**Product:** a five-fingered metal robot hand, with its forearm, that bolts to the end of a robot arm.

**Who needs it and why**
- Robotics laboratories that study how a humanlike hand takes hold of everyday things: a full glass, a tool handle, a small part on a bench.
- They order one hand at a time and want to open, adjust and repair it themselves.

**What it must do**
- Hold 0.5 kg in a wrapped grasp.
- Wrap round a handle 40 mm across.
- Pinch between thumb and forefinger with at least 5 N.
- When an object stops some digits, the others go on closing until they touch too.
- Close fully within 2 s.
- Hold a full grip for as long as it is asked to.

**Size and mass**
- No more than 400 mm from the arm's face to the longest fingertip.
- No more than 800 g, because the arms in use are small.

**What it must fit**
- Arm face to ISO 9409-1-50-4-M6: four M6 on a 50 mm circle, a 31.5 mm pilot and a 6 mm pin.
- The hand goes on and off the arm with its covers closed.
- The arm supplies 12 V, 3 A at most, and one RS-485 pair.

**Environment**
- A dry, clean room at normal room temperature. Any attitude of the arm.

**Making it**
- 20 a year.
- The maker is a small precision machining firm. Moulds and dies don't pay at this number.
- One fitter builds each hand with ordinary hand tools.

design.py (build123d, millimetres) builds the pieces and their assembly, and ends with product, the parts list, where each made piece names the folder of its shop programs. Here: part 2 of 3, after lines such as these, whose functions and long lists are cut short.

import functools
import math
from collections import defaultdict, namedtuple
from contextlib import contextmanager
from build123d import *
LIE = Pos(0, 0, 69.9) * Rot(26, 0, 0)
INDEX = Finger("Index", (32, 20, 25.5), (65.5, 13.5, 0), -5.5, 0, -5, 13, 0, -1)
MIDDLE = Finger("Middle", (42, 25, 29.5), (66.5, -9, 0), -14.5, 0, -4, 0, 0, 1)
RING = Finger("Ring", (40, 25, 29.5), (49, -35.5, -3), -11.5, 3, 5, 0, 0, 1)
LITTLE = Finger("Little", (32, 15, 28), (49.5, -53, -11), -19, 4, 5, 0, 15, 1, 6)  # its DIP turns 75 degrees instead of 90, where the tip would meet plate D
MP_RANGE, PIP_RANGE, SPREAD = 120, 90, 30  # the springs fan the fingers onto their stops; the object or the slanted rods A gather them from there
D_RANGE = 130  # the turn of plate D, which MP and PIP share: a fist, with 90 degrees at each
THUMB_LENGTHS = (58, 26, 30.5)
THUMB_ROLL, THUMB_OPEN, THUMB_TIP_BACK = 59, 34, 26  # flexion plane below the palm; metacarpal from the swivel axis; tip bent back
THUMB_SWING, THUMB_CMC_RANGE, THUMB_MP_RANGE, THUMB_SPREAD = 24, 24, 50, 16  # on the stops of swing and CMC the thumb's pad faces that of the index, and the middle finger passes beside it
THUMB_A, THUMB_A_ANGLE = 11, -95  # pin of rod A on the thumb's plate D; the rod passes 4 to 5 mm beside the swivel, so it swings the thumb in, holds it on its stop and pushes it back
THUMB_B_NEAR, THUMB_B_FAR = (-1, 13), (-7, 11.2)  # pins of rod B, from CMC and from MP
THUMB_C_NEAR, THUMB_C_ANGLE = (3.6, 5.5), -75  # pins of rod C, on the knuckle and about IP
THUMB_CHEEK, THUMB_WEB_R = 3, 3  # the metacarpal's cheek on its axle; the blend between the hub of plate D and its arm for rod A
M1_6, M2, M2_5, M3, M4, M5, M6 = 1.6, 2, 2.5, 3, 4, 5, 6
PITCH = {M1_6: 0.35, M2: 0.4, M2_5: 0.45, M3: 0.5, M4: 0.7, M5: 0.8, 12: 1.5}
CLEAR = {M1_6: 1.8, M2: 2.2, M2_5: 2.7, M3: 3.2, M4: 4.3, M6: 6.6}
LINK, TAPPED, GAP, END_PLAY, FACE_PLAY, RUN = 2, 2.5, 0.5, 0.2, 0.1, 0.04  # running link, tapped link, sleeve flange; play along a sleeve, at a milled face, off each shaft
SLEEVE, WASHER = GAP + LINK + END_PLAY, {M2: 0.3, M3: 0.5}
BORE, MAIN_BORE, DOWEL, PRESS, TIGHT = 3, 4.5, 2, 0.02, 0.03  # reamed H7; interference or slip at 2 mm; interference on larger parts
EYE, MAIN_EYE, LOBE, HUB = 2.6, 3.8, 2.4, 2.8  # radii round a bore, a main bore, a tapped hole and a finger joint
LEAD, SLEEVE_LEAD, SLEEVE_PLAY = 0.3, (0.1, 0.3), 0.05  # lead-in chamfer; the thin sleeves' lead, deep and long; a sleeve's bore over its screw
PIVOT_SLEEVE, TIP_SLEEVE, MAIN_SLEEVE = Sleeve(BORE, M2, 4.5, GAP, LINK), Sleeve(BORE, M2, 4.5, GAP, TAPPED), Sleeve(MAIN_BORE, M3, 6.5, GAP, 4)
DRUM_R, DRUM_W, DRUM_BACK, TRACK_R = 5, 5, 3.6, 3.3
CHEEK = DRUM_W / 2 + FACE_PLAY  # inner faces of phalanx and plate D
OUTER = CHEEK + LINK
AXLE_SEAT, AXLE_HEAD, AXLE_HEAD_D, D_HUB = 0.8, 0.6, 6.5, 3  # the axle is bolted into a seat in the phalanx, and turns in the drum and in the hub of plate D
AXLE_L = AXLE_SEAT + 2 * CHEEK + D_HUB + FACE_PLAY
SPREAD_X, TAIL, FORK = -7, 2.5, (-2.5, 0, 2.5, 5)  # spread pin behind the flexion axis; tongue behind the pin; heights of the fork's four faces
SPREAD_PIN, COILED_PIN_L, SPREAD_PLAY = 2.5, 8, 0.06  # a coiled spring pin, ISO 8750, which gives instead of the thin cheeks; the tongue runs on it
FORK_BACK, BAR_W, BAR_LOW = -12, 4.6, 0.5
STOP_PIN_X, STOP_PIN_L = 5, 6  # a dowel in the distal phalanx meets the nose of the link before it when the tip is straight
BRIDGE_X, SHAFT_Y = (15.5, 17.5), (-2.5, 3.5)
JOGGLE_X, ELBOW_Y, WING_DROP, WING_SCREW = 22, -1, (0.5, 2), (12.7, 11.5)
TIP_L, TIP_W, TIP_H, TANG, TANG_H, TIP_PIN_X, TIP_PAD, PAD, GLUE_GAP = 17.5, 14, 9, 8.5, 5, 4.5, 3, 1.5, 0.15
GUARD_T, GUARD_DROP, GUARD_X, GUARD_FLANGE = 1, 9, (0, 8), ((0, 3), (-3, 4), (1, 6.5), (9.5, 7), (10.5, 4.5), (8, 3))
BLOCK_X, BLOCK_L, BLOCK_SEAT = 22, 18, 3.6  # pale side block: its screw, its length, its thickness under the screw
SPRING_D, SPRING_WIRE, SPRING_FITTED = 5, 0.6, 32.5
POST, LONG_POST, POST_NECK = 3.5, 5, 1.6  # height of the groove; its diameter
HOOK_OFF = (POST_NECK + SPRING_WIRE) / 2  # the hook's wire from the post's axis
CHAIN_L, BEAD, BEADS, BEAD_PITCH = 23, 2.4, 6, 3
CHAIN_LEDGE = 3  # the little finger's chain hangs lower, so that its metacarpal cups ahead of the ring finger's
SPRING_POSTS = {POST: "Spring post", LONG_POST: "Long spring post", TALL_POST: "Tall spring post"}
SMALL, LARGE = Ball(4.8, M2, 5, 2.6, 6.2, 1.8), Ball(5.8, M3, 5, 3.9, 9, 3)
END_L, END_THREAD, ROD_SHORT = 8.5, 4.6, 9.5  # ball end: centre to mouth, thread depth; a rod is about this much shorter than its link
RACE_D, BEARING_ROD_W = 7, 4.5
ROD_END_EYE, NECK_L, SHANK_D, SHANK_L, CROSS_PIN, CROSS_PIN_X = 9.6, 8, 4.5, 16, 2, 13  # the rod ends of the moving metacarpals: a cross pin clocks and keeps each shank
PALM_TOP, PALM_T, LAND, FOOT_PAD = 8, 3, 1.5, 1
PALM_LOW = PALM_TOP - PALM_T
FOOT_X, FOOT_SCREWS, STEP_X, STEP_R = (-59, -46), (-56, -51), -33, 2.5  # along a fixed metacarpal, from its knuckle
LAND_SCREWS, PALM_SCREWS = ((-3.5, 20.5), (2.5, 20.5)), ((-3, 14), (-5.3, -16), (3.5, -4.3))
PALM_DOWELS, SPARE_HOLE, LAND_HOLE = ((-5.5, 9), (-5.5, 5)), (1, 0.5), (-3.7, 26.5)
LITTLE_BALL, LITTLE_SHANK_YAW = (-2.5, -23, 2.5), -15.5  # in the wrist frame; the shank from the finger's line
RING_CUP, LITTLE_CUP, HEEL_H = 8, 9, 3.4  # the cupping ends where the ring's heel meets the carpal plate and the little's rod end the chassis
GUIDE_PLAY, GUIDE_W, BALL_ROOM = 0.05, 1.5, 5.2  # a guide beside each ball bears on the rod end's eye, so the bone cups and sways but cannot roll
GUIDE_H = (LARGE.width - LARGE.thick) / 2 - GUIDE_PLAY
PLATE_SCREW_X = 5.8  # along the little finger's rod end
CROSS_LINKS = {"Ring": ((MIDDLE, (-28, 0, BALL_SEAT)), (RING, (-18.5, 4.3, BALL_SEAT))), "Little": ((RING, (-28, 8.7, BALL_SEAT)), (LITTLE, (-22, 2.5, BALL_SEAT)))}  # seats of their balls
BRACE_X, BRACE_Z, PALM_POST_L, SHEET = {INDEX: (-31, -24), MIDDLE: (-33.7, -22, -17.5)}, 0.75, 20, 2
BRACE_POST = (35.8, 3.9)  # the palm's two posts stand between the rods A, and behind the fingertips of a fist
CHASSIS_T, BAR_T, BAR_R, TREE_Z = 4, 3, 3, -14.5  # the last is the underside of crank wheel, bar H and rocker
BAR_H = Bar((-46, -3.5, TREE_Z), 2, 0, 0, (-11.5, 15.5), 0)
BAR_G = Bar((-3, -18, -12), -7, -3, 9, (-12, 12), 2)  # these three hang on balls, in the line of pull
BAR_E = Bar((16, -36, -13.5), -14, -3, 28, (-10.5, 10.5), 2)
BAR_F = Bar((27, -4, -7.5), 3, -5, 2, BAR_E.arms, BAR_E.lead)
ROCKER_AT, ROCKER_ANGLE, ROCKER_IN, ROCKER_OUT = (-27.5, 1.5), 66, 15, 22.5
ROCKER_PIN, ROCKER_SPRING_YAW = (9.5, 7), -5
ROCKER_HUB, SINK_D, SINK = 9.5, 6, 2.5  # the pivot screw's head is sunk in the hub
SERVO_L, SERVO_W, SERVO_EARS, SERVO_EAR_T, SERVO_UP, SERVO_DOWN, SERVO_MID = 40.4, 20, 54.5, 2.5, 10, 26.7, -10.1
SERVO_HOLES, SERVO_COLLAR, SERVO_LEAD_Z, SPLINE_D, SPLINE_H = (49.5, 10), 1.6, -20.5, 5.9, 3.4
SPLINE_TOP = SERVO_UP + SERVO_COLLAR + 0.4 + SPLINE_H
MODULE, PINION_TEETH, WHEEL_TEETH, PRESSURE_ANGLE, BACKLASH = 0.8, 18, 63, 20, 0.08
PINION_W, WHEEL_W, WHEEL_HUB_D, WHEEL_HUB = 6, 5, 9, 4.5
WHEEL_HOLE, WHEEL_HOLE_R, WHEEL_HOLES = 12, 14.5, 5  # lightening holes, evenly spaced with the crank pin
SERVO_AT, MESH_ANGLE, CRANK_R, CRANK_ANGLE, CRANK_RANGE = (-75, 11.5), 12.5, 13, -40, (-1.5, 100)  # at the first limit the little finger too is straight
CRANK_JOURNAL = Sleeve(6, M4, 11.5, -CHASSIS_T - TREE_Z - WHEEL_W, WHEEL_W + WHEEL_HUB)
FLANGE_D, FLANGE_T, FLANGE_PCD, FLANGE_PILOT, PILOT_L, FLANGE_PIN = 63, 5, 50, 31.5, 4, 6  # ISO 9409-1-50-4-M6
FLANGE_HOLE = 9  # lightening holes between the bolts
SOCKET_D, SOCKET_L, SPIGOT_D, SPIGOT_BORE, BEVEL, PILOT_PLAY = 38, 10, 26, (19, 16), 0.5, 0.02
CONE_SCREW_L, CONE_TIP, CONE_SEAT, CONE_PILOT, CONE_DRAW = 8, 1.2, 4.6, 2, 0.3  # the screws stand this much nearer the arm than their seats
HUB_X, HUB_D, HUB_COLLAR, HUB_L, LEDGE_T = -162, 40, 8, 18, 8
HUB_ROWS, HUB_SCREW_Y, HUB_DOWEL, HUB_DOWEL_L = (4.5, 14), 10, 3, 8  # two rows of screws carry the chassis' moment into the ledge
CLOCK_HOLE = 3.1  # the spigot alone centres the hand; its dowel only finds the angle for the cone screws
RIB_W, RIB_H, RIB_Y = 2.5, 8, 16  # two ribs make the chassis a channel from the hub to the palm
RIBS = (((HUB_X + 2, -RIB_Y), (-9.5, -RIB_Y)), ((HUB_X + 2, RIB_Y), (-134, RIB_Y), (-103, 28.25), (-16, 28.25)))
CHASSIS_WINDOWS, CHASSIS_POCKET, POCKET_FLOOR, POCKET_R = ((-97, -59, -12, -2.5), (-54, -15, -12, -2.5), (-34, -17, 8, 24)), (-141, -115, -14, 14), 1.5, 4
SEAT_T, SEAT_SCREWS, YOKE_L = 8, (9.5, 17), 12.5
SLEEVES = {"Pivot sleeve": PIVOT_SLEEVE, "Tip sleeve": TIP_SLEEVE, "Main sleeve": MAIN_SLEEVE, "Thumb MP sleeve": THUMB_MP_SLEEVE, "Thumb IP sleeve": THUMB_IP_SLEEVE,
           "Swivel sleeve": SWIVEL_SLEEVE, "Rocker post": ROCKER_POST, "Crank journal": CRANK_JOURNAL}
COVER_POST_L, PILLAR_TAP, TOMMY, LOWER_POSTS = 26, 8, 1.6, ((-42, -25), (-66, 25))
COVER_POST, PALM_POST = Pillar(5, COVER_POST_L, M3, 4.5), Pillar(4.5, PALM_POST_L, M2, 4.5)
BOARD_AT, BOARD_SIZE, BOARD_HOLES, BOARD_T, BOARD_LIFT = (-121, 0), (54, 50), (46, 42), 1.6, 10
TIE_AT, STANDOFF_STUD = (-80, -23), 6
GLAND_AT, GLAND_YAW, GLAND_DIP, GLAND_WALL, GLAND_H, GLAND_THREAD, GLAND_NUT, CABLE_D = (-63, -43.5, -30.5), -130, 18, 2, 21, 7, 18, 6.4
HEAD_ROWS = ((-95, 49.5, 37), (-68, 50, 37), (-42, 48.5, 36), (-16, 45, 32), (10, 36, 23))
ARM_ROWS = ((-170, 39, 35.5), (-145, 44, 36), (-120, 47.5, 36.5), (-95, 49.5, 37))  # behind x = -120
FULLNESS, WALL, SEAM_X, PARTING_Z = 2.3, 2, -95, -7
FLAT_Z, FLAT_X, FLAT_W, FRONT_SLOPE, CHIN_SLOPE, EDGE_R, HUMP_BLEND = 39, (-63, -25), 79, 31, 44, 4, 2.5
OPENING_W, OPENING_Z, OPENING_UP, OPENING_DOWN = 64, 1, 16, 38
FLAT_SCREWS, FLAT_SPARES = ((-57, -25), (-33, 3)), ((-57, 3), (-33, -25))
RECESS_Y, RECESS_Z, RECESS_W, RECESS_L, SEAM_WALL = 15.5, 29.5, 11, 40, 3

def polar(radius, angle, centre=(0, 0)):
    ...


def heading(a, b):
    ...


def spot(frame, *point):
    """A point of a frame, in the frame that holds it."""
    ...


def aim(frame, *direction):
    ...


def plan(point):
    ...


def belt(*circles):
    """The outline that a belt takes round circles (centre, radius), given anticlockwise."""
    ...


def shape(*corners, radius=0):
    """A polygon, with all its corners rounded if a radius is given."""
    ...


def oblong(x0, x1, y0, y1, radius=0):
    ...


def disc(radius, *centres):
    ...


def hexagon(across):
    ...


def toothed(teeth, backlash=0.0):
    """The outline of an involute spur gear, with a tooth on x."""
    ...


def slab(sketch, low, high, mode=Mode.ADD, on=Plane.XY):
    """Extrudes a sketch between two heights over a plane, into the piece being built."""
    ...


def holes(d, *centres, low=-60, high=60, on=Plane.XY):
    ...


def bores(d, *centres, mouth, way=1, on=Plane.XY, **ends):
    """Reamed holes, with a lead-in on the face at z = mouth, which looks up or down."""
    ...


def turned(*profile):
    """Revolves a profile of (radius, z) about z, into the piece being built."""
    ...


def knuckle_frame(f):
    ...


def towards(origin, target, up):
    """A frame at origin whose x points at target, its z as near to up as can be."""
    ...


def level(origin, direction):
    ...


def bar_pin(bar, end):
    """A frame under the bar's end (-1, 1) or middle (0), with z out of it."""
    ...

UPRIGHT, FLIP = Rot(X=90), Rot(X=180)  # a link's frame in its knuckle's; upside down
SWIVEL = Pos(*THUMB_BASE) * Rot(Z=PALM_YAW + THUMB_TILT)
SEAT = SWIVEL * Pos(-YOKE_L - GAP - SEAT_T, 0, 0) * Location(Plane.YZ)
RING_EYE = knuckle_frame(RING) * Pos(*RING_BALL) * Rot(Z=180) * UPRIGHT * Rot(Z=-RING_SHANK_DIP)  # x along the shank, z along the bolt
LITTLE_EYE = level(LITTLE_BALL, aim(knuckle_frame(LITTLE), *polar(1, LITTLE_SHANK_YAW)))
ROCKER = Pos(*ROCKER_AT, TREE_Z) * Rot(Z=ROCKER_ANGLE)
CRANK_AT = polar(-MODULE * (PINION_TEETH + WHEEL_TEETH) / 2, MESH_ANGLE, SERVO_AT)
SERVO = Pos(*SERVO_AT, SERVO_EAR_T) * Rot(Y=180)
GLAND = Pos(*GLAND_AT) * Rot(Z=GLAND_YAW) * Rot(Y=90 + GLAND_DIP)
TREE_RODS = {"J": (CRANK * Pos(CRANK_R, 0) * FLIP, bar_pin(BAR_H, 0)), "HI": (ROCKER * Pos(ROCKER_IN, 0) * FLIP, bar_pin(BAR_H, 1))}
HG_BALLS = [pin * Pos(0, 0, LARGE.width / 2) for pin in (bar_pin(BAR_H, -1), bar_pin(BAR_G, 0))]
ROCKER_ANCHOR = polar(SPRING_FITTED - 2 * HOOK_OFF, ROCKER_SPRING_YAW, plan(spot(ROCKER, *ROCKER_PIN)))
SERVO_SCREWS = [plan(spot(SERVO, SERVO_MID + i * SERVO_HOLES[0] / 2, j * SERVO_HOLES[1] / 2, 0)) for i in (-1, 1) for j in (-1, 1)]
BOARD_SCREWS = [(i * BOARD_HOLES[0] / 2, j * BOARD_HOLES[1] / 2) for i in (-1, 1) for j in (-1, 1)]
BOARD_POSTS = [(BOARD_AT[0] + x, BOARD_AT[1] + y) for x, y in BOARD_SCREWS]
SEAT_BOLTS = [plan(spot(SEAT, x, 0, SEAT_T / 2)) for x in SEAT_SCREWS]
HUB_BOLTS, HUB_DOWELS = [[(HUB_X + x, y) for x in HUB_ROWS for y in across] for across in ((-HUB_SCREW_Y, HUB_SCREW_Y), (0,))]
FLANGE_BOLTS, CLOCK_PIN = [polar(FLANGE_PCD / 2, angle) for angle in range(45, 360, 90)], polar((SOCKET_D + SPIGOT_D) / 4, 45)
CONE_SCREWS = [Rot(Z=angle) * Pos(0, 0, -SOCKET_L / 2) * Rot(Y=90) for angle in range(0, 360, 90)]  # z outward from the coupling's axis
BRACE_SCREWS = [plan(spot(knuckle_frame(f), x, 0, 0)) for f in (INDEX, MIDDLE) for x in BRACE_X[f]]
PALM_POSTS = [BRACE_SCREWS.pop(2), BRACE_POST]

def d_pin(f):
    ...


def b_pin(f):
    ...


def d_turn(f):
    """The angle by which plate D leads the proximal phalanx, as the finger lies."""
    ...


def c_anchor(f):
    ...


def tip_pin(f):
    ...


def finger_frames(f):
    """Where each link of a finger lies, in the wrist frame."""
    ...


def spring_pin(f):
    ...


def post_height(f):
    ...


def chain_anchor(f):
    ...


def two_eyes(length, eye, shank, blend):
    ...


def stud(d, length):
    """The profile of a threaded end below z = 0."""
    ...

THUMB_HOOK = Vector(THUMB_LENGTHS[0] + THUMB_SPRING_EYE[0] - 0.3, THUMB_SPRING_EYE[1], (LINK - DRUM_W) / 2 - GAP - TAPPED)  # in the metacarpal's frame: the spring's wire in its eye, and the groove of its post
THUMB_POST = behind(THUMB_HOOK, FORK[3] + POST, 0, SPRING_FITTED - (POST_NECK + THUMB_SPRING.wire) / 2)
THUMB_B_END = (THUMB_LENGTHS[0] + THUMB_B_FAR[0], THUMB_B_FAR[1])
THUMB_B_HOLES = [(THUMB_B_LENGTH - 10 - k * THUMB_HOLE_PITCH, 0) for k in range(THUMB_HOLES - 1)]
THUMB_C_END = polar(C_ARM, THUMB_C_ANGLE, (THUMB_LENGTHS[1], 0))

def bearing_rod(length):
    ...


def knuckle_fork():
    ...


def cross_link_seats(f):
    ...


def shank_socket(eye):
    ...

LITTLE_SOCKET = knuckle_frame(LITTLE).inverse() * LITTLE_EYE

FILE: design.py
def make_little_metacarpal():
    half, base = BAR_W / 2, level(LITTLE_SOCKET.position, aim(LITTLE_SOCKET, 1, 0, 0))
    at = lambda x, y: plan(spot(base, x, y, 0))
    with BuildPart() as bone:
        slab(shape((FORK_BACK, -half), (FORK_BACK, half), (-18, 3.5), at(30, 3.5), at(30, -3.5)), BAR_LOW, FORK[3])
        slab(shape(at(14, -3.5), at(32, -3.5), at(32, 3.5), at(14, 3.5)), 3, 7)
        slab(shape(at(NECK_L + 1.8, -4), at(18.5, -4), at(18.5, 4), at(NECK_L + 1.8, 4)), 4.8, 14)
        knuckle_fork()
        shank_socket(LITTLE_SOCKET)
        holes(M2_5, (CROSS_PIN_X, 0), low=0, on=Plane(LITTLE_SOCKET))  # a set screw takes up the shank's play
        cross_link_seats(LITTLE)
    return bone.part


def foot_screws(f):
    return [plan(spot(knuckle_frame(f), x, 0, 0)) for x in FOOT_SCREWS]


def make_carpal_plate():
    edge = lambda f, y: plan(spot(knuckle_frame(f), FOOT_X[1] - 0.1, y, 0))
    ring = lambda x, y: plan(spot(level(RING_EYE.position, aim(RING_EYE, -1, 0, 0)), x, y, 0))
    little = lambda x, y: plan(spot(LITTLE_EYE, x, y, 0))
    land = ((-7.5, 17.5), (6.5, 17.5), (6.5, 22.8), (16, 22.8), (16, 30), (-4.5, 30.5), (-7.5, 22))
    with BuildPart() as plate:
        slab(shape((-7.5, -19), (-5.5, -27.5), (-4.2, -29.8), little(NECK_L - 0.3, -3), little(NECK_L - 0.3, 6), ring(-5.5, -8), ring(-5.5, 6), ring(4, 6),
                   edge(MIDDLE, -3), edge(MIDDLE, 4), edge(INDEX, -3), edge(INDEX, 3.5), (16, 24), *land[4:], radius=0.8), PALM_LOW, PALM_TOP)
        slab(shape(*land, radius=0.8), PALM_TOP, PALM_TOP + LAND)
        slab(oblong(-2.4, 1.4, -34.1, -28.5, 1.8), PALM_TOP - CHAIN_LEDGE - LINK, PALM_TOP - CHAIN_LEDGE)
        for f in (INDEX, MIDDLE):  # a low pad round each pair of screws
            slab(Pos(*f.knuckle[:2]) * Rot(Z=f.yaw) * oblong(FOOT_X[0], FOOT_X[1] - 1.5, -BAR_W / 2, BAR_W / 2, 1), PALM_TOP, PALM_TOP + FOOT_PAD)
        slab(oblong(4, 15, 17.5, 24), PALM_TOP, PALM_TOP + FOOT_PAD)  # the index's pad runs into the land
        slab(shape((-7.3, -18), (-3.2, -17.7), (-2.2, -13.5), ring(-12.5, -3.3), ring(-5.7, -3.3), ring(-5.7, 6), (5, 4), (5, 23.5), (-6.5, 23.5), (-7.3, 21), radius=0.8), 0, PALM_LOW)  # rib
        guide = [little(x, y * LARGE.eye / 2) for x, y in ((0, -1), (4, -1), (NECK_L - 0.5, -0.5), (NECK_L - 0.5, 0.5), (4, 1), (0, 1))]
        slab(shape(*guide), PALM_LOW - GUIDE_H, PALM_LOW)  # the little finger's rod end rocks on its rear edge, and lies against it when the palm is flat
        holes(BALL_ROOM, LITTLE_BALL[:2], high=PALM_LOW)
        holes(CLEAR[M2], *LAND_SCREWS, *PALM_SCREWS, *foot_screws(INDEX), *foot_screws(MIDDLE))
        bores(DOWEL + PRESS, *PALM_DOWELS, mouth=0, way=-1)  # slip fit
        holes(DOWEL - PRESS, plan(chain_anchor(RING)), plan(chain_anchor(LITTLE)))
        holes(1.6, SPARE_HOLE, LAND_HOLE)
        holes(CLEAR[M3], LITTLE_BALL[:2])
        holes(M2, little(PLATE_SCREW_X, 0))
        shank_socket(RING_EYE)
    return plate.part


def make_palm_brace():
    with BuildPart() as brace:
        slab(belt(*[(corner, LOBE) for corner in (*BRACE_SCREWS[2:], (49, 10), BRACE_SCREWS[1])]), 0, LINK)
        for arm in (BRACE_SCREWS[:2], PALM_POSTS, (BRACE_POST, (43, 4.5))):
            slab(belt(*[(end, LOBE) for end in arm]), 0, LINK)
        holes(M3, (47.5, 1.5), (46, 7.5))
        holes(CLEAR[M2], *BRACE_SCREWS, *PALM_POSTS)
    return brace.part


def make_palm_plate():
    with BuildPart() as plate:
        slab(shape((15, -13), (32.5, -16), (38.4, 3), (38.4, 11), (17, 1.5), radius=2), 0, SHEET)
        slab(belt(((22, -2), 2), ((29, 0), 2)), 0, SHEET, Mode.SUBTRACT)  # parts the thumb's mound from the palm
        holes(CLEAR[M2], *PALM_POSTS)
    return plate.part


def make_palm_pad():
    with BuildPart() as pad:
        slab(shape((14, -17), (31.5, -19), (38.4, 3), (38.4, 14), (15, 2.5), radius=2), 0, PAD)
        slab(shape((30, -3), (44, -6), (44, 7), (34, 7), radius=2), 0, PAD, Mode.SUBTRACT)  # clears the plate's screws
    return pad.part


# Bar tree and drive

def make_bar(bar):
    ends, middle, outer = [(bar.lead, arm) for arm in bar.arms], M2 if bar is BAR_E else M3, M3 if bar is BAR_H else M2
    with BuildPart() as piece:
        for end in ends:
            slab(belt(((0, 0), 1.5 * middle), (end, BAR_R)), 0, BAR_T)
        holes(outer, *ends)
        holes(middle)
    return piece.part


def make_tree_rod(name):
    length = math.dist(*(pin.position for pin in TREE_RODS[name]))
    with BuildPart() as rod:
        slab(two_eyes(length, MAIN_EYE, oblong(0, length, -2, 2), 2), 0, MAIN_SLEEVE.length)
        bores(MAIN_BORE, (0, 0), (length, 0), mouth=MAIN_SLEEVE.length)
    return rod.part


def make_rod_hg():
    with BuildPart() as rod:
        bearing_rod(math.dist(*(ball.position for ball in HG_BALLS)))
    return rod.part


def make_rocker():
    with BuildPart() as rocker:
        slab(belt(((0, 0), 4.2), ((ROCKER_OUT, 0), HUB), (ROCKER_PIN, HUB)), 0, BAR_T)
        slab(disc(3.5), 0, ROCKER_HUB)
        bores(MAIN_BORE, mouth=ROCKER_HUB)
        holes(SINK_D, high=SINK)
        holes(M3, (ROCKER_IN, 0))
        holes(M2, (ROCKER_OUT, 0))
        holes(DOWEL - PRESS, ROCKER_PIN)
    return rocker.part


def make_crank_wheel():
    with BuildPart() as wheel:
        slab(toothed(WHEEL_TEETH, BACKLASH), 0, WHEEL_W)
        slab(disc(WHEEL_HUB_D / 2), -WHEEL_HUB, 0)
        bores(CRANK_JOURNAL.bore, mouth=WHEEL_W)
        holes(M3, (CRANK_R, 0))
        holes(WHEEL_HOLE, *[polar(WHEEL_HOLE_R, 360 * (k + 1) / (WHEEL_HOLES + 1)) for k in range(WHEEL_HOLES)])
    return wheel.part


def make_chassis():
    (x, y), edge = plan(spot(SERVO, SERVO_MID, 0, 0)), RIB_Y + RIB_W / 2 + 0.5
    little, cup = lambda u, v: plan(spot(LITTLE_EYE, u, v, 0)), math.radians(LITTLE_CUP)
    lip = (LITTLE_BALL[2] * math.cos(cup) - LARGE.thick / 2) / math.sin(cup)  # the little finger's rod end stops on this edge
    with BuildPart() as chassis:
        slab(shape((HUB_X + 0.3, -edge), (-26, -edge), (-16, -28.5), little(1, -6), little(lip, -3), little(lip, 4), (8, -14), (8, 12), (6, 27),
                   (-8, 30), (-103.5, 30), (-134.5, edge), (HUB_X + 0.3, edge), radius=1.5), -CHASSIS_T, 0)
        for u, v in (*BOARD_POSTS[:3], TIE_AT, FLAT_SCREWS[0], LOWER_POSTS[0]):  # ears
            slab(belt(((u, math.copysign(RIB_Y, v)), 5), ((u, v), 4.5 if (u, v) == TIE_AT else 3.5)), -CHASSIS_T, 0)
        for rib in RIBS:
            for ends in zip(rib, rib[1:]):
                slab(belt(*[(end, RIB_W / 2) for end in ends]), 0, RIB_H)
        slab(oblong(*CHASSIS_POCKET, POCKET_R), POCKET_FLOOR - CHASSIS_T, 0, Mode.SUBTRACT)
        slab(oblong(x - SERVO_L / 2 - 0.3, x + SERVO_L / 2 + 0.3, y - SERVO_W / 2 - 0.3, y + SERVO_W / 2 + 0.3, 1), -CHASSIS_T, 0, Mode.SUBTRACT)
        for window in CHASSIS_WINDOWS:
            slab(oblong(*window, POCKET_R), -CHASSIS_T, 0, Mode.SUBTRACT)
        holes(4.5, TIE_AT)
        holes(CLEAR[M4], *HUB_BOLTS)
        holes(CLEAR[M3], *SEAT_BOLTS)
        holes(M4, CRANK_AT, *SERVO_SCREWS)
        holes(M3, ROCKER_AT, LITTLE_BALL[:2], *FLAT_SCREWS, *LOWER_POSTS)
        holes(M2_5, *BOARD_POSTS)
        holes(M2, *LAND_SCREWS, *PALM_SCREWS)
        bores(DOWEL - PRESS, *PALM_DOWELS, mouth=0)
        bores(DOWEL - PRESS, ROCKER_ANCHOR, mouth=-CHASSIS_T, way=-1)
        bores(HUB_DOWEL + PRESS, *HUB_DOWELS, mouth=-CHASSIS_T, way=-1)  # slip fit
    return chassis.part


def make_arm_flange():
    """Tool side of ISO 9409-1-50-4-M6, with a socket for the wrist hub."""
    r, pilot, socket, bore, back = FLANGE_D / 2, (FLANGE_PILOT - PILOT_PLAY) / 2, SOCKET_D / 2, SPIGOT_D / 2, -SOCKET_L - FLANGE_T
    with BuildPart() as flange:
        turned((bore, back - PILOT_L), (pilot - BEVEL, back - PILOT_L), (pilot, back - PILOT_L + BEVEL), (pilot, back), (r - BEVEL, back), (r, back + BEVEL),
               (r, -SOCKET_L - BEVEL), (r - BEVEL, -SOCKET_L), (socket, -SOCKET_L), (socket, -BEVEL), (socket - BEVEL, 0), (bore + BEVEL, 0), (bore, -BEVEL))
        holes(CLEAR[M6], *FLANGE_BOLTS)
        holes(FLANGE_PIN, polar(FLANGE_PCD / 2, 0))
        holes(FLANGE_HOLE, *[polar(FLANGE_PCD / 2, angle) for angle in (90, 180, 270)])
        holes(CLOCK_HOLE, CLOCK_PIN, low=-HUB_DOWEL_L)
        for screw in CONE_SCREWS:
            holes(M5, low=0, high=socket, on=Plane(screw))
    return flange.part


def make_wrist_hub():
    r, spigot, end = HUB_D / 2, (SPIGOT_D - PILOT_PLAY) / 2, HUB_COLLAR + HUB_L
    with BuildPart() as hub:
        turned((0, -SOCKET_L), (spigot - BEVEL, -SOCKET_L), (spigot, BEVEL - SOCKET_L), (spigot, 0), (r - BEVEL, 0), (r, BEVEL), (r, end - BEVEL), (r - BEVEL, end), (0, end))
        slab(oblong(-HUB_D, HUB_D, -CHASSIS_T, HUB_D), HUB_COLLAR, end, Mode.SUBTRACT)  # ledge for the chassis
        slab(oblong(-HUB_D, HUB_D, -HUB_D, -CHASSIS_T - LEDGE_T), HUB_COLLAR, end, Mode.SUBTRACT)
        for d, points in ((M4, HUB_BOLTS), (HUB_DOWEL - PRESS, HUB_DOWELS)):
            holes(d, *[(y, x - HUB_X + HUB_COLLAR) for x, y in points], low=0, on=Plane.XZ)
        holes(M3, (0, HUB_COLLAR / 2), low=r - 8, on=Plane.XZ)
        holes(M3, (0, HUB_COLLAR / 2), high=8 - r, on=Plane.XZ)
        holes(SPIGOT_BORE[0], high=SPIGOT_BORE[1] - SOCKET_L)
        holes(HUB_DOWEL - PRESS, CLOCK_PIN)
        for seat in (Plane(Pos(0, 0, CONE_DRAW) * screw).offset(spigot) for screw in CONE_SCREWS):
            with Locations(seat.offset(BEVEL)):
                CounterSinkHole(CONE_PILOT / 2, CONE_SEAT / 2 + BEVEL, CONE_SEAT / 2 + BEVEL, 90)
    return hub.part


def make_pillar(size):
    r = size.d / 2
    with BuildPart() as post:
        turned(*stud(size.screw, size.stud), (r, 0), (r, size.length - LEAD), (r - LEAD, size.length), (0, size.length))
        holes(M2, low=size.length - PILLAR_TAP)
        holes(TOMMY, (0, size.length - PILLAR_TAP - 3), on=Plane.XZ)  # for the bar that tightens it
    return post.part


def make_controller_board():
    with BuildPart() as board:
        slab(oblong(-BOARD_SIZE[0] / 2, BOARD_SIZE[0] / 2, -BOARD_SIZE[1] / 2, BOARD_SIZE[1] / 2), 0, BOARD_T)
        holes(CLEAR[M2_5], *BOARD_SCREWS)
    return board.part


# Housing

@functools.cache
def oval_body(rows, inset=0.0):
    """A smooth solid along x through full ovals."""
    full = lambda v: math.copysign(abs(v) ** (2 / FULLNESS), v)
    with BuildPart() as body:
        for x, wide, high in rows:
            with BuildSketch(Plane.YZ.offset(x)):
                with BuildLine():
                    Spline(*[((wide - inset) * full(u), (high - inset) * full(v)) for u, v in (polar(1, angle) for angle in range(-90, 270, 15))], periodic=True)
                make_face()
        loft()
    return body.part


def front_x(z, inset=0.0):
    """The sloping front at height z."""
    return FLAT_X[1] + (FLAT_Z - z) * math.tan(math.radians(FRONT_SLOPE)) - inset / math.cos(math.radians(FRONT_SLOPE))


@functools.cache
def head_body(inset=0.0):
    """The head's outside, or with an inset the room in it."""
    nose_x, top, half = front_x(PARTING_Z - 2, inset), FLAT_Z - inset, FLAT_W / 2 - inset
    with BuildPart() as hump:
        slab(shape((FLAT_X[0] + inset, 0), (front_x(0, inset), 0), (front_x(top, inset), top), (FLAT_X[0] + inset, top)), -half, half, on=Plane.XZ)
        fillet([e for e in hump.edges() if e.center().Z > 1], EDGE_R - inset)
    with BuildPart() as head:
        add(oval_body(HEAD_ROWS, inset))
        slab(shape((front_x(50, inset), 50), (front_x(-18, inset), -18), (30, -18), (30, 50)), -60, 60, Mode.SUBTRACT, Plane.XZ)
        chin = nose_x - 40 * math.tan(math.radians(CHIN_SLOPE))
        slab(shape((nose_x, PARTING_Z - 2), (chin, PARTING_Z - 42), (30, PARTING_Z - 42), (30, PARTING_Z - 2)), -60, 60, Mode.SUBTRACT, Plane.XZ)  # cut back under the thumb
        if not inset:
            fillet([e for e in head.edges() if e.bounding_box().min.X > -40], 3)
        add(hump.part)
        if not inset:
            oval = head.faces().sort_by(SortBy.AREA)[-1]
            fillet([e for e in oval.edges() if e.bounding_box().min.Z > 5], HUMP_BLEND)
    return head.part


@functools.cache
def head_shell():
    with BuildPart() as shell:
        add(head_body())
        add(head_body(WALL), mode=Mode.SUBTRACT)
        with BuildSketch(Plane.YZ.offset(-24)) as opening:
            with Locations((0, OPENING_Z)):
                Ellipse(OPENING_W / 2, OPENING_UP)
                Rectangle(OPENING_W, OPENING_DOWN, align=(Align.CENTER, Align.MAX))
            fillet(opening.vertices().group_by(Axis.Y)[0], 26)
        extrude(amount=40, mode=Mode.SUBTRACT)
    return shell.part


def seam_bosses(way):
    """Bosses for the inserts that take the forearm cover's screws."""
    centres = [(side * RECESS_Y, way * RECESS_Z) for side in (-1, 1)]
    for y, z in centres:
        slab(oblong(y - 4.2, y + 4.2, z - way * 4.2, z + way * 5.2, 1.5), SEAM_X, SEAM_X + 8, on=Plane.YZ)
    holes(M3 + 1, *centres, low=SEAM_X, high=SEAM_X + 6.8, on=Plane.YZ)


def make_upper_head():
    with BuildPart() as head:
        add(head_shell())
        split(bisect_by=Plane.XY.offset(PARTING_Z), keep=Keep.TOP)
        seam_bosses(1)
        slab(disc(4.5, *FLAT_SCREWS), COVER_POST_L - 1.2, FLAT_Z - 1)
        slab(disc(4.5, *FLAT_SPARES), FLAT_Z - 4, FLAT_Z - 1)
        holes(COVER_POST.d + 0.6, *FLAT_SCREWS, low=0, high=COVER_POST_L)  # sockets that find the posts
        holes(2.6, *FLAT_SCREWS, low=0)
        holes(4.3, *FLAT_SCREWS, *FLAT_SPARES, low=FLAT_Z - 2.2)
    return head.part


def make_lower_head():
    foot, gland = -CHASSIS_T - COVER_POST_L, Plane(GLAND)
    with BuildPart() as bosses:
        slab(disc(4.5, *LOWER_POSTS), -40, foot + 2)
        add(oval_body(HEAD_ROWS, WALL / 2), mode=Mode.INTERSECT)
    with BuildPart() as head:
        add(head_shell())
        split(bisect_by=Plane.XY.offset(PARTING_Z), keep=Keep.BOTTOM)
        slab(disc(13), -36, 0, on=gland)  # on this blister the gland stands clear of the shell, where a spanner reaches it
        add(head_body(WALL + 0.5), mode=Mode.SUBTRACT)
        add(bosses.part)
        holes(21.5, low=0, high=10, on=gland)
        slab(hexagon(GLAND_NUT + 0.4), -21.5, -GLAND_WALL, Mode.SUBTRACT, gland)  # keeps the lock nut from turning
        holes(12.5, low=-5, high=5, on=gland)
        slab(oblong(-28, 20, -38, -16, 3), -40, PARTING_Z, Mode.SUBTRACT)  # clears bars G and E when the hand is shut
        slab(oblong(-22, 20, -40, PARTING_Z - 3, 3), 30, 60, Mode.SUBTRACT, Plane.XZ)
        seam_bosses(-1)
        holes(COVER_POST.d + 0.6, *LOWER_POSTS, low=foot)
        holes(2.6, *LOWER_POSTS)
        holes(4.6, *LOWER_POSTS, high=foot - 2.2)
    return head.part


def make_forearm_cover():
    """One half; the other is the same piece turned over."""
    back, screw = ARM_ROWS[0][0], (HUB_X - HUB_COLLAR / 2, 0)
    trough = lambda y, r: belt(((y, RECESS_Z + 1.5), r), ((y, 50), r))
    with BuildPart() as room:
        add(oval_body(ARM_ROWS, WALL))
        slab(oblong(-60, 60, -60, 60), back, back + 3, Mode.SUBTRACT, Plane.YZ)
        slab(oblong(back, HUB_X, -5, 5), HUB_D / 2 - 2, 50, Mode.SUBTRACT)
        for side in (-1, 1):
            slab(trough(side * RECESS_Y, RECESS_W / 2 + 2), SEAM_X - RECESS_L - 2, SEAM_X, Mode.SUBTRACT, Plane.YZ)
    with BuildPart() as cover:
        add(oval_body(ARM_ROWS))
        add(room.part, mode=Mode.SUBTRACT)
        split(bisect_by=Plane.XY.offset(0.25), keep=Keep.TOP)
        for side in (-1, 1):
            slab(trough(side * RECESS_Y, RECESS_W / 2), SEAM_X - RECESS_L, SEAM_X - SEAM_WALL, Mode.SUBTRACT, Plane.YZ)
            holes(3.6, (side * RECESS_Y, RECESS_Z), low=SEAM_X - 5, high=SEAM_X, on=Plane.YZ)
        holes(HUB_D + 0.1, low=back, high=HUB_X, on=Plane.YZ)
        holes(3.6, screw)
        holes(6.2, screw, low=HUB_D / 2 + 2.5)
    return cover.part


# Bought parts

def make_screw(d, length, head_d, head_h, key=0):
    """A socket head screw, or without a key size a pan head with a cross recess."""
    with BuildPart() as screw:
        turned((0, -length), (0.38 * d, -length), (d / 2, 0.12 * d - length), (d / 2, 0), (head_d / 2, 0), (head_d / 2, head_h), (0, head_h))
        fillet(screw.edges().filter_by(GeomType.CIRCLE).sort_by(Axis.Z)[-1], head_h * (0.1 if key else 0.52))
        for recess in [hexagon(key)] if key else [oblong(-d / 2, d / 2, -d / 8, d / 8), oblong(-d / 8, d / 8, -d / 2, d / 2)]:
            slab(recess, 0.45 * head_h, head_h, Mode.SUBTRACT)
    return screw.part

def make_pan_screw(d, length):  # ISO 7045
    return make_screw(d, length, *{M2: (4, 1.6), M2_5: (5, 2.1), M3: (5.6, 2.4)}[d])


def make_cap_screw(d, length):  # ISO 4762
    return make_screw(d, length, *{M1_6: (3, 1.6, 1.5), M2: (3.8, 2, 1.5), M3: (5.5, 3, 2.5), M4: (7, 4, 3), M6: (10, 6, 5)}[d])


def make_low_screw(length):  # DIN 7984
    return make_screw(M3, length, 5.5, 2, 2)


def make_set_screw(length):  # ISO 4026 M2.5
    with BuildPart() as screw:
        slab(disc(M2_5 / 2), -length, 0)
        slab(hexagon(1.3), -1.2, 0, Mode.SUBTRACT)
    return screw.part


def make_cone_screw():  # ISO 4027 M5, standing on its tip
    with BuildPart() as screw:
        turned((0, 0), (CONE_TIP / 2, 0), (M5 / 2, (M5 - CONE_TIP) / 2), (M5 / 2, CONE_SCREW_L), (0, CONE_SCREW_L))
        slab(hexagon(2.5), CONE_SCREW_L - 3, CONE_SCREW_L, Mode.SUBTRACT)
    return screw.part


def make_nut(d, across, high):
    with BuildPart() as nut:
        slab(hexagon(across), 0, high)
        holes(d)
    return nut.part


def make_washer(d):  # ISO 7089
    with BuildPart() as washer:
        slab(disc(d + 0.5), 0, WASHER[d])
        holes(CLEAR[d])
    return washer.part


def make_dowel(d, length):  # ISO 8734
    with BuildPart() as dowel:
        slab(disc(d / 2), 0, length)
        chamfer(dowel.edges().filter_by(GeomType.CIRCLE), 0.2)
    return dowel.part


def make_coiled_pin(d):
    with BuildPart() as pin:
        add(make_dowel(d, COILED_PIN_L))
        holes(0.6 * d)
    return pin.part


def make_insert():
    with BuildPart() as insert:
        slab(disc((M3 + 1) / 2), -6, 0)
        holes(M3)
    return insert.part


def make_standoff(d, across, length, depth):
    with BuildPart() as standoff:
        slab(disc(0.59 * across), 0, length)
        chamfer(standoff.edges().filter_by(GeomType.CIRCLE), 0.08 * across)
        slab(Rot(Z=30) * hexagon(across), 0, length, Mode.INTERSECT)
        holes(d, low=length - depth)
        slab(disc(d / 2 - 0.65 * PITCH[d]), -1.5 * PITCH[d], 0)
        slab(disc(d / 2), -STANDOFF_STUD, -1.5 * PITCH[d])
        chamfer(standoff.edges().group_by(Axis.Z)[0], 0.6 * PITCH[d])
    return standoff.part


def make_ball(ball):
    with BuildPart() as piece:
        Sphere(ball.d / 2)
        Cylinder(ball.collar / 2, ball.width)
        holes(ball.bore + 0.04)
    return piece.part


def make_ball_end():
    with BuildPart() as end:
        slab(disc(SMALL.eye / 2), -SMALL.thick / 2, SMALL.thick / 2)
        slab(oblong(0, 4, -1.3, 1.3), -SMALL.thick / 2, SMALL.thick / 2)
        revolve(shape((3.2, 0), (3.2, 0.8), (4.2, 1.5), (END_L, 1.5), (END_L, 0)), Axis.X)
        Sphere(SMALL.d / 2 + 0.02, mode=Mode.SUBTRACT)
        holes(M2, low=END_L - END_THREAD, on=Plane.YZ)
    return end.part


def make_bearing_race():
    with BuildPart() as race:
        Cylinder(RACE_D / 2, LARGE.thick)
        Sphere(LARGE.d / 2 + 0.02, mode=Mode.SUBTRACT)
    return race.part


def make_bead_chain():
    """From the middle of the eye on the post, to where the spring's wire lies in the other eye."""
    wire, ring = 0.3, 1.3
    near, far = ring - wire - POST_NECK / 2 - 0.1, CHAIN_L - ring + wire + SPRING_WIRE / 2
    with BuildPart() as chain:
        with Locations((near, 0), (far, 0)):
            Torus(ring, wire, rotation=(0, 0, 90))
        slab(disc(0.25), near + ring, far - ring, on=Plane.YZ)
        with Locations(((near + far) / 2, 0)):
            with GridLocations(BEAD_PITCH, 0, BEADS, 1):
                Sphere(BEAD / 2, rotation=(0, 90, 0))
    return chain.part


def make_spring(size):
    mean, hook = (size.d - size.wire) / 2, 0.74 * size.d
    with BuildPart() as spring:
        slab(disc(size.d / 2), hook, SPRING_FITTED - hook)
        holes(size.d - 2 * size.wire)
        with Locations((0, 0, mean), (0, 0, SPRING_FITTED - mean)):
            Torus(mean, size.wire / 2 - 0.01, rotation=(90, 0, 0))
        slab(disc(size.d), 0, SPRING_FITTED, Mode.INTERSECT)  # its length is taken between the middles of the hooks' wires
    return spring.part


def make_servo_case():
    with BuildPart() as case:
        slab(oblong(SERVO_MID - SERVO_L / 2, SERVO_MID + SERVO_L / 2, -SERVO_W / 2, SERVO_W / 2, 1), -SERVO_DOWN, SERVO_UP)
        slab(oblong(SERVO_MID - SERVO_EARS / 2, SERVO_MID + SERVO_EARS / 2, -SERVO_W / 2, SERVO_W / 2, 1.6), 0, SERVO_EAR_T)
        slab(belt(((0, 0), 6.5), ((-8, 0), 5)), SERVO_UP, SERVO_UP + SERVO_COLLAR)
        with Locations((SERVO_MID, 0, SERVO_EAR_T)):
            with GridLocations(*SERVO_HOLES, 2, 2):
                Hole(2.2)
        holes(SPLINE_D + 0.1, low=SERVO_UP - 4)
    return case.part


def make_servo_output():
    with BuildPart() as output:
        slab(disc(SPLINE_D / 2), SERVO_UP - 4, SPLINE_TOP)
        with BuildSketch(Plane.XY.offset(SPLINE_TOP)):
            with PolarLocations(SPLINE_D / 2, 25):
                Rectangle(0.6, 0.3)
        extrude(amount=-SPLINE_H, mode=Mode.SUBTRACT)
        holes(M3, low=SPLINE_TOP - 5.5)
    return output.part


def make_servo_pinion():
    foot = SPLINE_TOP - SPLINE_H
    with BuildPart() as pinion:
        slab(toothed(PINION_TEETH), foot, foot + PINION_W)
        with BuildSketch(Plane.XY.offset(foot)):
            Circle(SPLINE_D / 2 + 0.01)
            with PolarLocations(SPLINE_D / 2, 25):
                Rectangle(0.56, 0.28, mode=Mode.SUBTRACT)
        extrude(amount=SPLINE_H, mode=Mode.SUBTRACT)
        holes(CLEAR[M3])
    return pinion.part


def make_cable_gland():  # M12 x 1.5, with its dome nut drawn down on the cable
    with BuildPart() as gland:
        turned((0, -GLAND_THREAD), (5.3, -GLAND_THREAD), (6, 0.7 - GLAND_THREAD), (6, 6), (7.2, 6), (7.2, GLAND_H), (0, GLAND_H))
        fillet(gland.edges().filter_by(GeomType.CIRCLE).sort_by(Axis.Z)[-1], 3)
        slab(hexagon(15), 0, 5)
        slab(hexagon(15), 6, 13.5)
        holes(CABLE_D + 0.1)
        holes(7.8, high=12)
    return gland.part


def make_gland_nut():
    with BuildPart() as nut:
        slab(hexagon(GLAND_NUT), -GLAND_WALL - 5, -GLAND_WALL)
        holes(12)
    return nut.part


# Putting it together: places, bodies, joints and the order of assembly

places, bodies = defaultdict(list), defaultdict(list, frame=[])
joins, joints, loops, stops, springs, open_steps = [], [], [], [], [], [[]]
FLAT_PALM = {"ring CMC.turn": 0, "ring CMC.lean": 0, "little CMC.turn": 0, "little CMC.tilt": 0}
UP, DOWN, AHEAD = Vector(0, 0, 1), Vector(0, 0, -1), Vector(1, 0, 0)


def at(point):
    return [round(v, 4) for v in spot(LIE, *point)]


def way(direction):
    return [round(v, 6) for v in aim(LIE, *direction)]


def route(*moves):
    return [[round(v * move.length, 4) for v in way(move)] for move in moves]


def place(piece, frame, body):
    places[piece].append(LIE * frame)
    bodies[body].append(f"{piece}-{len(places[piece])}")
    return bodies[body][-1]


def step(copies, source=None, travel=25, **more):
    open_steps[-1].append({"put": list(copies), **({"from": way(source), "travel": travel} if source is not None else {}), **more})


def put(piece, frame, body, source=None, travel=25, **more):
    copy = place(piece, frame, body)
    step([copy], source, travel, **more)
    return copy


def drive_in(piece, frame, body):
    """Puts a screw, post or nut along its own axis."""
    return put(piece, frame, body, aim(frame, 0, 0, 1))


def press_in(piece, frame, body, *seats):
    copy = drive_in(piece, frame, body)
    joins.extend([copy, seat, "press"] for seat in seats)
    return copy


@contextmanager
def aside(name, source=None, travel=60, **more):
    """What is put inside is built on the bench, and then fitted as one."""
    open_steps.append([])
    yield
    steps = open_steps.pop()
    open_steps[-1].append({"group": name, "steps": steps})
    step(["@" + name], source, travel, **more)


def face(frame, point, z, side=1):
    """A frame on a link's face, with z out of it."""
    return frame * Pos(*point, side * z) * (FLIP if side < 0 else Pos())


def layer(frame, low, thick, side=1):
    """The place of a flat link in its digit's stack."""
    return frame * Pos(0, 0, low if side > 0 else -low - thick)


def hinge(name, on, moves, frame, axis=(0, 0, -1), **more):
    joints.append({"name": name, "type": "hinge", "on": on, "moves": moves, "at": at(frame.position), "axis": way(aim(frame, *axis)), **more})


def ball_joint(name, on, moves, frame, axis=(0, 0, 1), **more):
    hinge(name, on, moves, frame, axis, **more)
    joints[-1]["type"] = "ball"


def pin_loop(first, second, frame, **more):
    loops.append({"between": [first, second], "at": at(frame.position), "axis": way(aim(frame, 0, 0, 1)), **more})


def stop(joint, angles, *copies):
    stops.extend({"joint": joint, "at": angle, "between": list(copies)} for angle in angles)


def hang(piece, frame, body, *pivots, sleeve="Pivot sleeve", screw="Pan screw M2x5"):
    """Puts a sleeve on each pivot (face, body), the link over them, and their screws."""
    for seat, owner in pivots:
        drive_in(sleeve, seat, owner)
    copy = put(piece, frame, body, aim(pivots[0][0], 0, 0, 1))
    for seat, owner in pivots:
        drive_in(screw, seat * Pos(0, 0, SLEEVES[sleeve].flange + SLEEVES[sleeve].length + END_PLAY), owner)
    return copy


def thumb_frames():
    yoke = SWIVEL * Rot(X=-THUMB_ROLL)
    base = yoke * Rot(Z=THUMB_OPEN)
    knuckle = base * Pos(THUMB_LENGTHS[0], 0)
    return yoke, base, knuckle, knuckle * Pos(THUMB_LENGTHS[1], 0) * Rot(Z=THUMB_TIP_BACK)


def ball_links():
    """Each ball-ended rod: the place of each of its two balls, and the body that carries it."""
    ends = {INDEX: (BAR_F, 1, "bar F"), MIDDLE: (BAR_F, -1, "bar F"), RING: (BAR_E, 1, "bar E"), LITTLE: (BAR_E, -1, "bar E")}
    below, inside = Pos(0, 0, -SMALL.width / 2) * FLIP, SMALL.width / 2 - CHEEK
    under = lambda bar, end, owner: (bar_pin(bar, end) * Pos(0, 0, SMALL.width / 2), owner)
    outside = OUTER + SLEEVE + WASHER[M2] + SMALL.width / 2  # the index's rod A pulls on the thumb's side of the spread pin, so the grip holds it on its stop
    links = {f"{f.name} rod A": ((face(finger_frames(f)["plate D"], d_pin(f), -outside if f is INDEX else inside, -f.side), f"{f.name.lower()} plate D"), under(*end)) for f, end in ends.items()}
    links["Thumb rod A"] = (face(thumb_frames()[1], polar(THUMB_A, THUMB_A_ANGLE), inside, -1), "thumb plate D"), (ROCKER * Pos(ROCKER_OUT, 0) * below, "rocker I")
    links["Rod GE"] = under(BAR_G, -1, "bar G"), under(BAR_E, 0, "bar E")
    links["Rod GF"] = under(BAR_G, 1, "bar G"), under(BAR_F, 0, "bar F")
    for name, link in CROSS_LINKS.items():
        links[f"{name} cross link"] = tuple((knuckle_frame(f) * Pos(*point) * below, metacarpal_body(f)) for f, point in link)
    return links


def link_rod_length(name):
    (near, _), (far, _) = ball_links()[name]
    return round((far.position - near.position).length - ROD_SHORT)


def metacarpal_body(f):
    return "frame" if f in (INDEX, MIDDLE) else f"{f.name.lower()} metacarpal"


def fit_ball_link(name, source, twists=(0, 0), closes=True):
    body, ends = name[0].lower() + name[1:], ball_links()[name]
    (near, carrier), (far, driven) = ends
    a, b = near.position, far.position
    with aside(body, source, 30):
        rod = put(name, towards(a, b, aim(near, 0, 0, 1)) * Pos(((b - a).length - link_rod_length(name)) / 2, 0), body)
        for (centre, owner), here, there, turn in zip(ends, (a, b), (b, a), twists):
            step([eye := place("Ball end", towards(here, there, aim(centre, 0, 0, 1)) * Rot(X=turn), body), place("Ball end ball", centre, owner)], here - there, 10)
            joins.append([eye, rod, "glue"])  # thread locker, once the length is set
    ball_joint(body, carrier, body, near)
    if closes:
        pin_loop(body, driven, far, type="ball")
    else:
        ball_joint(driven, body, driven, far)


def fit_bearing_rod(piece, balls, screw):
    """A flat rod with a spherical bearing pressed into each eye; balls are (place, body)."""
    body, out = piece[0].lower() + piece[1:], aim(balls[0][0], 0, 0, 1)
    frame = towards(balls[0][0].position, balls[1][0].position, out + aim(balls[1][0], 0, 0, 1))
    with aside(body, out):
        rod = put(piece, frame, body)
        for centre, owner in balls:
            step([race := place("Bearing race", Pos(centre.position - frame.position) * frame, body), place("Bearing ball", centre, owner)], aim(frame, 0, 0, 1))
            joins.append([race, rod, "press"])
    for centre, owner in balls:
        drive_in(screw, centre * Pos(0, 0, LARGE.width / 2), owner)
    ball_joint(body, balls[0][1], body, balls[0][0])
    return frame


def fit_rod_end(name, eye, source, body, ball_body):
    with aside(name, aim(eye, *source), 25):
        end = put("Rod end", eye * Location(Plane.YZ), body)
        step([race := place("Bearing race", eye, body), place("Bearing ball", eye, ball_body)], aim(eye, 0, 0, 1))
        joins.append([race, end, "press"])
    return end


def pin_shank(eye, body, *seats):
    press_in("Cross pin", eye * Pos(CROSS_PIN_X, -COILED_PIN_L / 2) * Rot(X=-90), body, *seats)


def screw_ball(name, end):
    centre, owner = ball_links()[name][end]
    drive_in("Pan screw M2x8", centre * Pos(0, 0, SMALL.width / 2), owner)


def fit_tip(distal, frame, length, z, body):
    tip = frame * Pos(length - TIP_L, 0, z) * Rot(X=-90)
    block = put("Fingertip", tip, body, aim(tip, 0, 0, 1))
    press_in("Dowel 2x10", tip * Pos(TIP_PIN_X, 5, 0) * UPRIGHT, body, distal)
    joins.append([block, distal, "glue"])
    joins.append([put("Grip pad", tip * Pos(0, 0, -TIP_H / 2 - TIP_PAD), body, aim(tip, 0, 0, -1)), block, "glue"])
    return block, tip


def fit_axle(frame, body, side=1, guarded=False, cheek=LINK, screw="Low screw M3x6"):
    """The axle slides in through plate D and the drum, and its bolt draws it onto the floor of its seat."""
    put("Knuckle axle", face(frame, (0, 0), CHEEK + AXLE_SEAT - AXLE_L, -side), body, aim(frame, 0, 0, side))
    seat = face(frame, (0, 0), CHEEK + cheek, -side)
    if guarded:
        drive_in("Washer M3", seat, body)
        put("Knuckle guard", frame * Pos(0, 0, -OUTER - WASHER[M3]), body, aim(seat, 0, 0, 1))
        drive_in("Cap screw M3x8", seat * Pos(0, 0, WASHER[M3] + GUARD_T), body)
    else:
        drive_in(screw, seat, body)


def fit_spread_pin(frame, bone, body):
    press_in("Spread pin", frame * Pos(SPREAD_X, FORK[0], 0) * Rot(X=-90), body, bone)


def build_finger(f, bone):
    name, side, link = f.name.lower(), f.side, finger_frames(f)
    knuckle, proximal, middle, distal, plate, rod_b, rod_c = (f"{name} {part}" for part in link)
    out, length = aim(link["knuckle"], 0, 0, side), f.lengths[0]
    pip, dip = face(link["proximal"], (length, 0), 0, side), face(link["middle"], (f.lengths[1], 0), -GAP, -side)
    b_near, b_far = face(link["plate D"], d_pin(f), OUTER, side), face(link["middle"], b_pin(f), GAP + LINK, side)
    c_near, c_far = face(link["proximal"], c_anchor(f), TAPPED, -side), face(link["distal"], tip_pin(f), TAPPED, -side)

    first = put(f"{f.name} proximal phalanx", link["proximal"], proximal)
    second = hang(f"{f.name} middle phalanx", layer(link["middle"], GAP, LINK, side), middle, (pip, proximal))
    third = hang("Long distal phalanx" if f in (MIDDLE, RING) else f"{f.name} distal phalanx", layer(link["distal"], -TAPPED, TAPPED, side), distal, (dip, middle), sleeve="Tip sleeve", screw="Pan screw M2x8")
    drive_in("Nut M2", face(dip, (0, 0), LINK, -1) * Rot(Z=30), middle)
    stop_pin = press_in("Dowel 2x6", face(link["distal"], (STOP_PIN_X, 0), TAPPED - STOP_PIN_L, -side), distal, third)
    hang(f"{f.name} rod C", layer(link["rod C"], -TAPPED - GAP - LINK, LINK, side), rod_c, (c_near, proximal), (c_far, distal))
    block, tip = fit_tip(third, link["distal"], f.lengths[2], -side * TAPPED / 2, distal)
    if f is INDEX:
        joins.append([drive_in("Index cap", tip, distal), block, "glue"])
    if f in (MIDDLE, RING):
        put("Side block", link["proximal"] * Pos(BLOCK_X, 0, -TAPPED), proximal, -out)
        drive_in("Pan screw M2x6", face(link["proximal"], (BLOCK_X, sum(SHAFT_Y) / 2), TAPPED + BLOCK_SEAT, -1), proximal)
    drum = put("Index knuckle" if f is INDEX else "Knuckle", link["knuckle"], knuckle, out)
    lever = put("Index plate D" if f is INDEX else "Plate D", layer(link["plate D"], CHEEK, LINK, side), plate, out)
    press_in(SPRING_POSTS[post_height(f)], face(link["plate D"], spring_pin(f), OUTER, side), plate, lever)
    drive_in("Pivot sleeve", b_near, plate)
    drive_in("Pivot sleeve", b_far, middle)
    rod = put(f"{f.name} rod B", link["rod B"], rod_b, out)
    drive_in("Pan screw M2x5", b_far * Pos(0, 0, SLEEVE), middle)
    drive_in("Washer M2", b_near * Pos(0, 0, SLEEVE), plate)
    if f is INDEX:
        drive_in("Cap screw M2x3", link["plate D"] * Pos(WING_SCREW[0], -WING_DROP[1], -CHEEK - WING_SCREW[1]) * UPRIGHT, plate)
        fit_ball_link("Index rod A", out)
        drive_in("Pan screw M2x12", b_near * Pos(0, 0, SLEEVE + WASHER[M2] + SMALL.width), plate)
        drive_in("Nut M2", face(link["plate D"], d_pin(f), -CHEEK, -side), plate)
    else:
        fit_ball_link(f"{f.name} rod A", aim(link["plate D"], 0, -1, 0), twists=(0, -14 if f is MIDDLE else 0))
        drive_in("Pan screw M2x12", b_near * Pos(0, 0, SLEEVE + WASHER[M2]), plate)
        drive_in("Nut M2", face(link["plate D"], d_pin(f), SMALL.width - CHEEK, -side), plate)
    fit_axle(link["proximal"], proximal, side, guarded=f in (MIDDLE, RING))

    hinge(f"{name} spread", metacarpal_body(f), knuckle, link["knuckle"] * Pos(SPREAD_X, 0), (0, side, 0), range=[0, SPREAD])
    hinge(f"{name} MP", knuckle, proximal, link["proximal"], range=[0, MP_RANGE])
    hinge(f"{name} PIP", proximal, middle, link["middle"], range=[-f.curl, PIP_RANGE - f.curl])
    hinge(f"{name} DIP", middle, distal, link["distal"])  # rod C ties it to PIP
    hinge(plate, knuckle, plate, link["plate D"] * Pos(0, 0, side * (CHEEK + LINK / 2)), range=[-d_turn(f), D_RANGE - d_turn(f)])
    hinge(rod_b, plate, rod_b, b_near * Pos(0, 0, GAP + LINK / 2))
    hinge(rod_c, proximal, rod_c, c_near * Pos(0, 0, GAP + LINK / 2))
    pin_loop(rod_b, middle, b_far * Pos(0, 0, GAP + LINK / 2))
    pin_loop(rod_c, distal, c_far * Pos(0, 0, GAP + LINK / 2))
    stop(f"{name} spread", (0, SPREAD), drum, bone)
    stop(f"{name} MP", (0, MP_RANGE), first, drum)
    stop(plate, (D_RANGE - d_turn(f),), lever, drum)
    stop(f"{name} PIP", (-f.curl,), rod, first)
    stop(f"{name} PIP", (-f.curl,), stop_pin, second)  # DIP comes straight with it
    stop(f"{name} PIP", (PIP_RANGE - f.curl,), second, first)


def build_thumb():
    yoke, base, knuckle, end = thumb_frames()
    out, half, cheek = aim(yoke, 0, 0, 1), DRUM_W / 2, DRUM_W / 2 + GAP
    drum = put("Thumb yoke", yoke, "thumb yoke")
    bone = put("Thumb metacarpal", base, "thumb metacarpal", -out)
    put("Thumb plate D", layer(base, CHEEK, LINK), "thumb plate D", out)
    fit_axle(base, "thumb metacarpal", cheek=THUMB_CHEEK, screw="Low screw M3x8")
    joint = put("Thumb knuckle", knuckle, "thumb knuckle", aim(knuckle, 1, 0, 0))
    fit_spread_pin(knuckle, bone, "thumb metacarpal")
    put("Thumb MP sleeve", face(knuckle, (0, 0), -cheek), "thumb proximal", -out)
    first = put("Thumb proximal phalanx", knuckle, "thumb proximal", -out)
    drive_in("Cap screw M3x10", face(knuckle, (0, 0), half + END_PLAY), "thumb proximal")
    drive_in("Thin nut M3", face(knuckle, (0, 0), cheek + TAPPED, -1), "thumb proximal")
    joins.append([drive_in("Thumb pad", face(knuckle, (0, 0), -cheek), "thumb proximal"), first, "glue"])
    last = hang("Thumb distal phalanx", end, "thumb distal", (face(end, (0, 0), -cheek), "thumb proximal"), sleeve="Thumb IP sleeve", screw="Pan screw M2x10")
    drive_in("Nut M2", face(end, (0, 0), cheek + TAPPED, -1), "thumb proximal")
    stop_pin = press_in("Dowel 2x6", face(end, (STOP_PIN_X, 0), cheek + LINK - STOP_PIN_L, -1), "thumb distal", last)
    c_near, c_far = face(knuckle, THUMB_C_NEAR, half), face(knuckle, THUMB_C_END, half)
    hang("Thumb rod C", c_near * Pos(0, 0, GAP) * Rot(Z=heading(THUMB_C_NEAR, THUMB_C_END)), "thumb rod C", (c_near, "thumb knuckle"), (c_far, "thumb distal"))
    fit_tip(last, end, THUMB_LENGTHS[2], 0, "thumb distal")
    balls = [(face(base, point, OUTER + LARGE.width / 2), owner) for point, owner in ((THUMB_B_NEAR, "thumb plate D"), (THUMB_B_END, "thumb proximal"))]
    rod = fit_bearing_rod("Thumb rod B", balls, "Cap screw M3x10")
    drive_in("Cap screw M1.6x4", rod * Pos(THUMB_B_HOLES[2][0], BEARING_ROD_W / 2) * Rot(X=-90), "thumb rod B")
    drive_in("Nut M3", face(base, THUMB_B_NEAR, -CHEEK, -1) * Rot(Z=30), "thumb plate D")
    press_in("Spring post", base * Pos(THUMB_POST.X, FORK[3]) * Rot(X=-90), "thumb metacarpal", bone)
    beyond = THUMB_HOOK + (THUMB_POST - THUMB_HOOK).normalized() * SPRING_FITTED
    hook_spring("Thumb spring", spot(base, *beyond), spot(base, *THUMB_HOOK), aim(base, 0, 1, 0), "thumb metacarpal", "thumb proximal")
    swivel = yoke * Pos(-YOKE_L, 0) * Rot(Y=-90)
    drive_in("Swivel sleeve", swivel, "thumb yoke")
    seat = put("Thumb seat", SEAT, "frame", aim(swivel, 0, 0, 1))
    drive_in("Low screw M3x14", swivel * Pos(0, 0, GAP + SEAT_T + END_PLAY), "thumb yoke")
    pull = polar(THUMB_A, THUMB_A_ANGLE)
    fit_ball_link("Thumb rod A", aim(yoke, 0, -1, -1), twists=(0, 18))
    drive_in("Pan screw M2x10", face(base, pull, OUTER), "thumb plate D")
    drive_in("Nut M2", face(base, pull, SMALL.width - CHEEK, -1), "thumb plate D")

    hinge("thumb swing", "frame", "thumb yoke", swivel * Pos(0, 0, GAP + SEAT_T / 2), (0, 0, 1), range=[0, THUMB_SWING])
    hinge("thumb CMC", "thumb yoke", "thumb metacarpal", base, range=[0, THUMB_CMC_RANGE])
    hinge("thumb spread", "thumb metacarpal", "thumb knuckle", knuckle * Pos(SPREAD_X, 0), (0, -1, 0), range=[0, THUMB_SPREAD])  # its spring and rod B both press it onto the stop at 0
    hinge("thumb MP", "thumb knuckle", "thumb proximal", knuckle, range=[0, THUMB_MP_RANGE])
    hinge("thumb IP", "thumb proximal", "thumb distal", end)
    hinge("thumb plate D", "thumb yoke", "thumb plate D", base * Pos(0, 0, CHEEK + LINK / 2))
    hinge("thumb rod C", "thumb knuckle", "thumb rod C", c_near * Pos(0, 0, GAP + LINK / 2))
    pin_loop("thumb rod B", "thumb proximal", balls[1][0], type="ball")
    pin_loop("thumb rod C", "thumb distal", c_far * Pos(0, 0, GAP + LINK / 2))
    stop("thumb swing", (0, THUMB_SWING), drum, seat)
    stop("thumb CMC", (0, THUMB_CMC_RANGE), bone, drum)
    stop("thumb spread", (0, THUMB_SPREAD), joint, bone)
    stop("thumb MP", (0, THUMB_MP_RANGE), first, joint)
    stop("thumb MP", (0,), stop_pin, first)  # IP comes to its own stop with it


def fit_tree_rod(name, near_body, far_body, closes=False):
    (near, far), body, middle = TREE_RODS[name], f"rod {name}", Pos(0, 0, GAP + MAIN_SLEEVE.length / 2)
    frame = towards(near.position, far.position, UP) * Pos(0, 0, -GAP - MAIN_SLEEVE.length)
    hang(f"Rod {name}", frame, body, (near, near_body), (far, far_body), sleeve="Main sleeve", screw="Low screw M3x8")
    hinge(body, near_body, body, near * middle)
    if closes:
        pin_loop(body, far_body, far * middle)
    else:
        hinge(far_body, body, far_body, far * middle)


def hook_spring(piece, start, end, across, first, second):
    """start and end are the hooks' wires; across is square to the plane of the hooks."""
    frame = towards(start, end, across) * Location(Plane.YZ)
    springs.append({"copy": put(piece, frame, first, in_place="opened"), "from": [first, at(start)], "to": [second, at(end)]})


def span_posts(piece, near, far, *more):
    beyond = (far - near).normalized() * HOOK_OFF
    hook_spring(piece, near - beyond, far + beyond, *more)
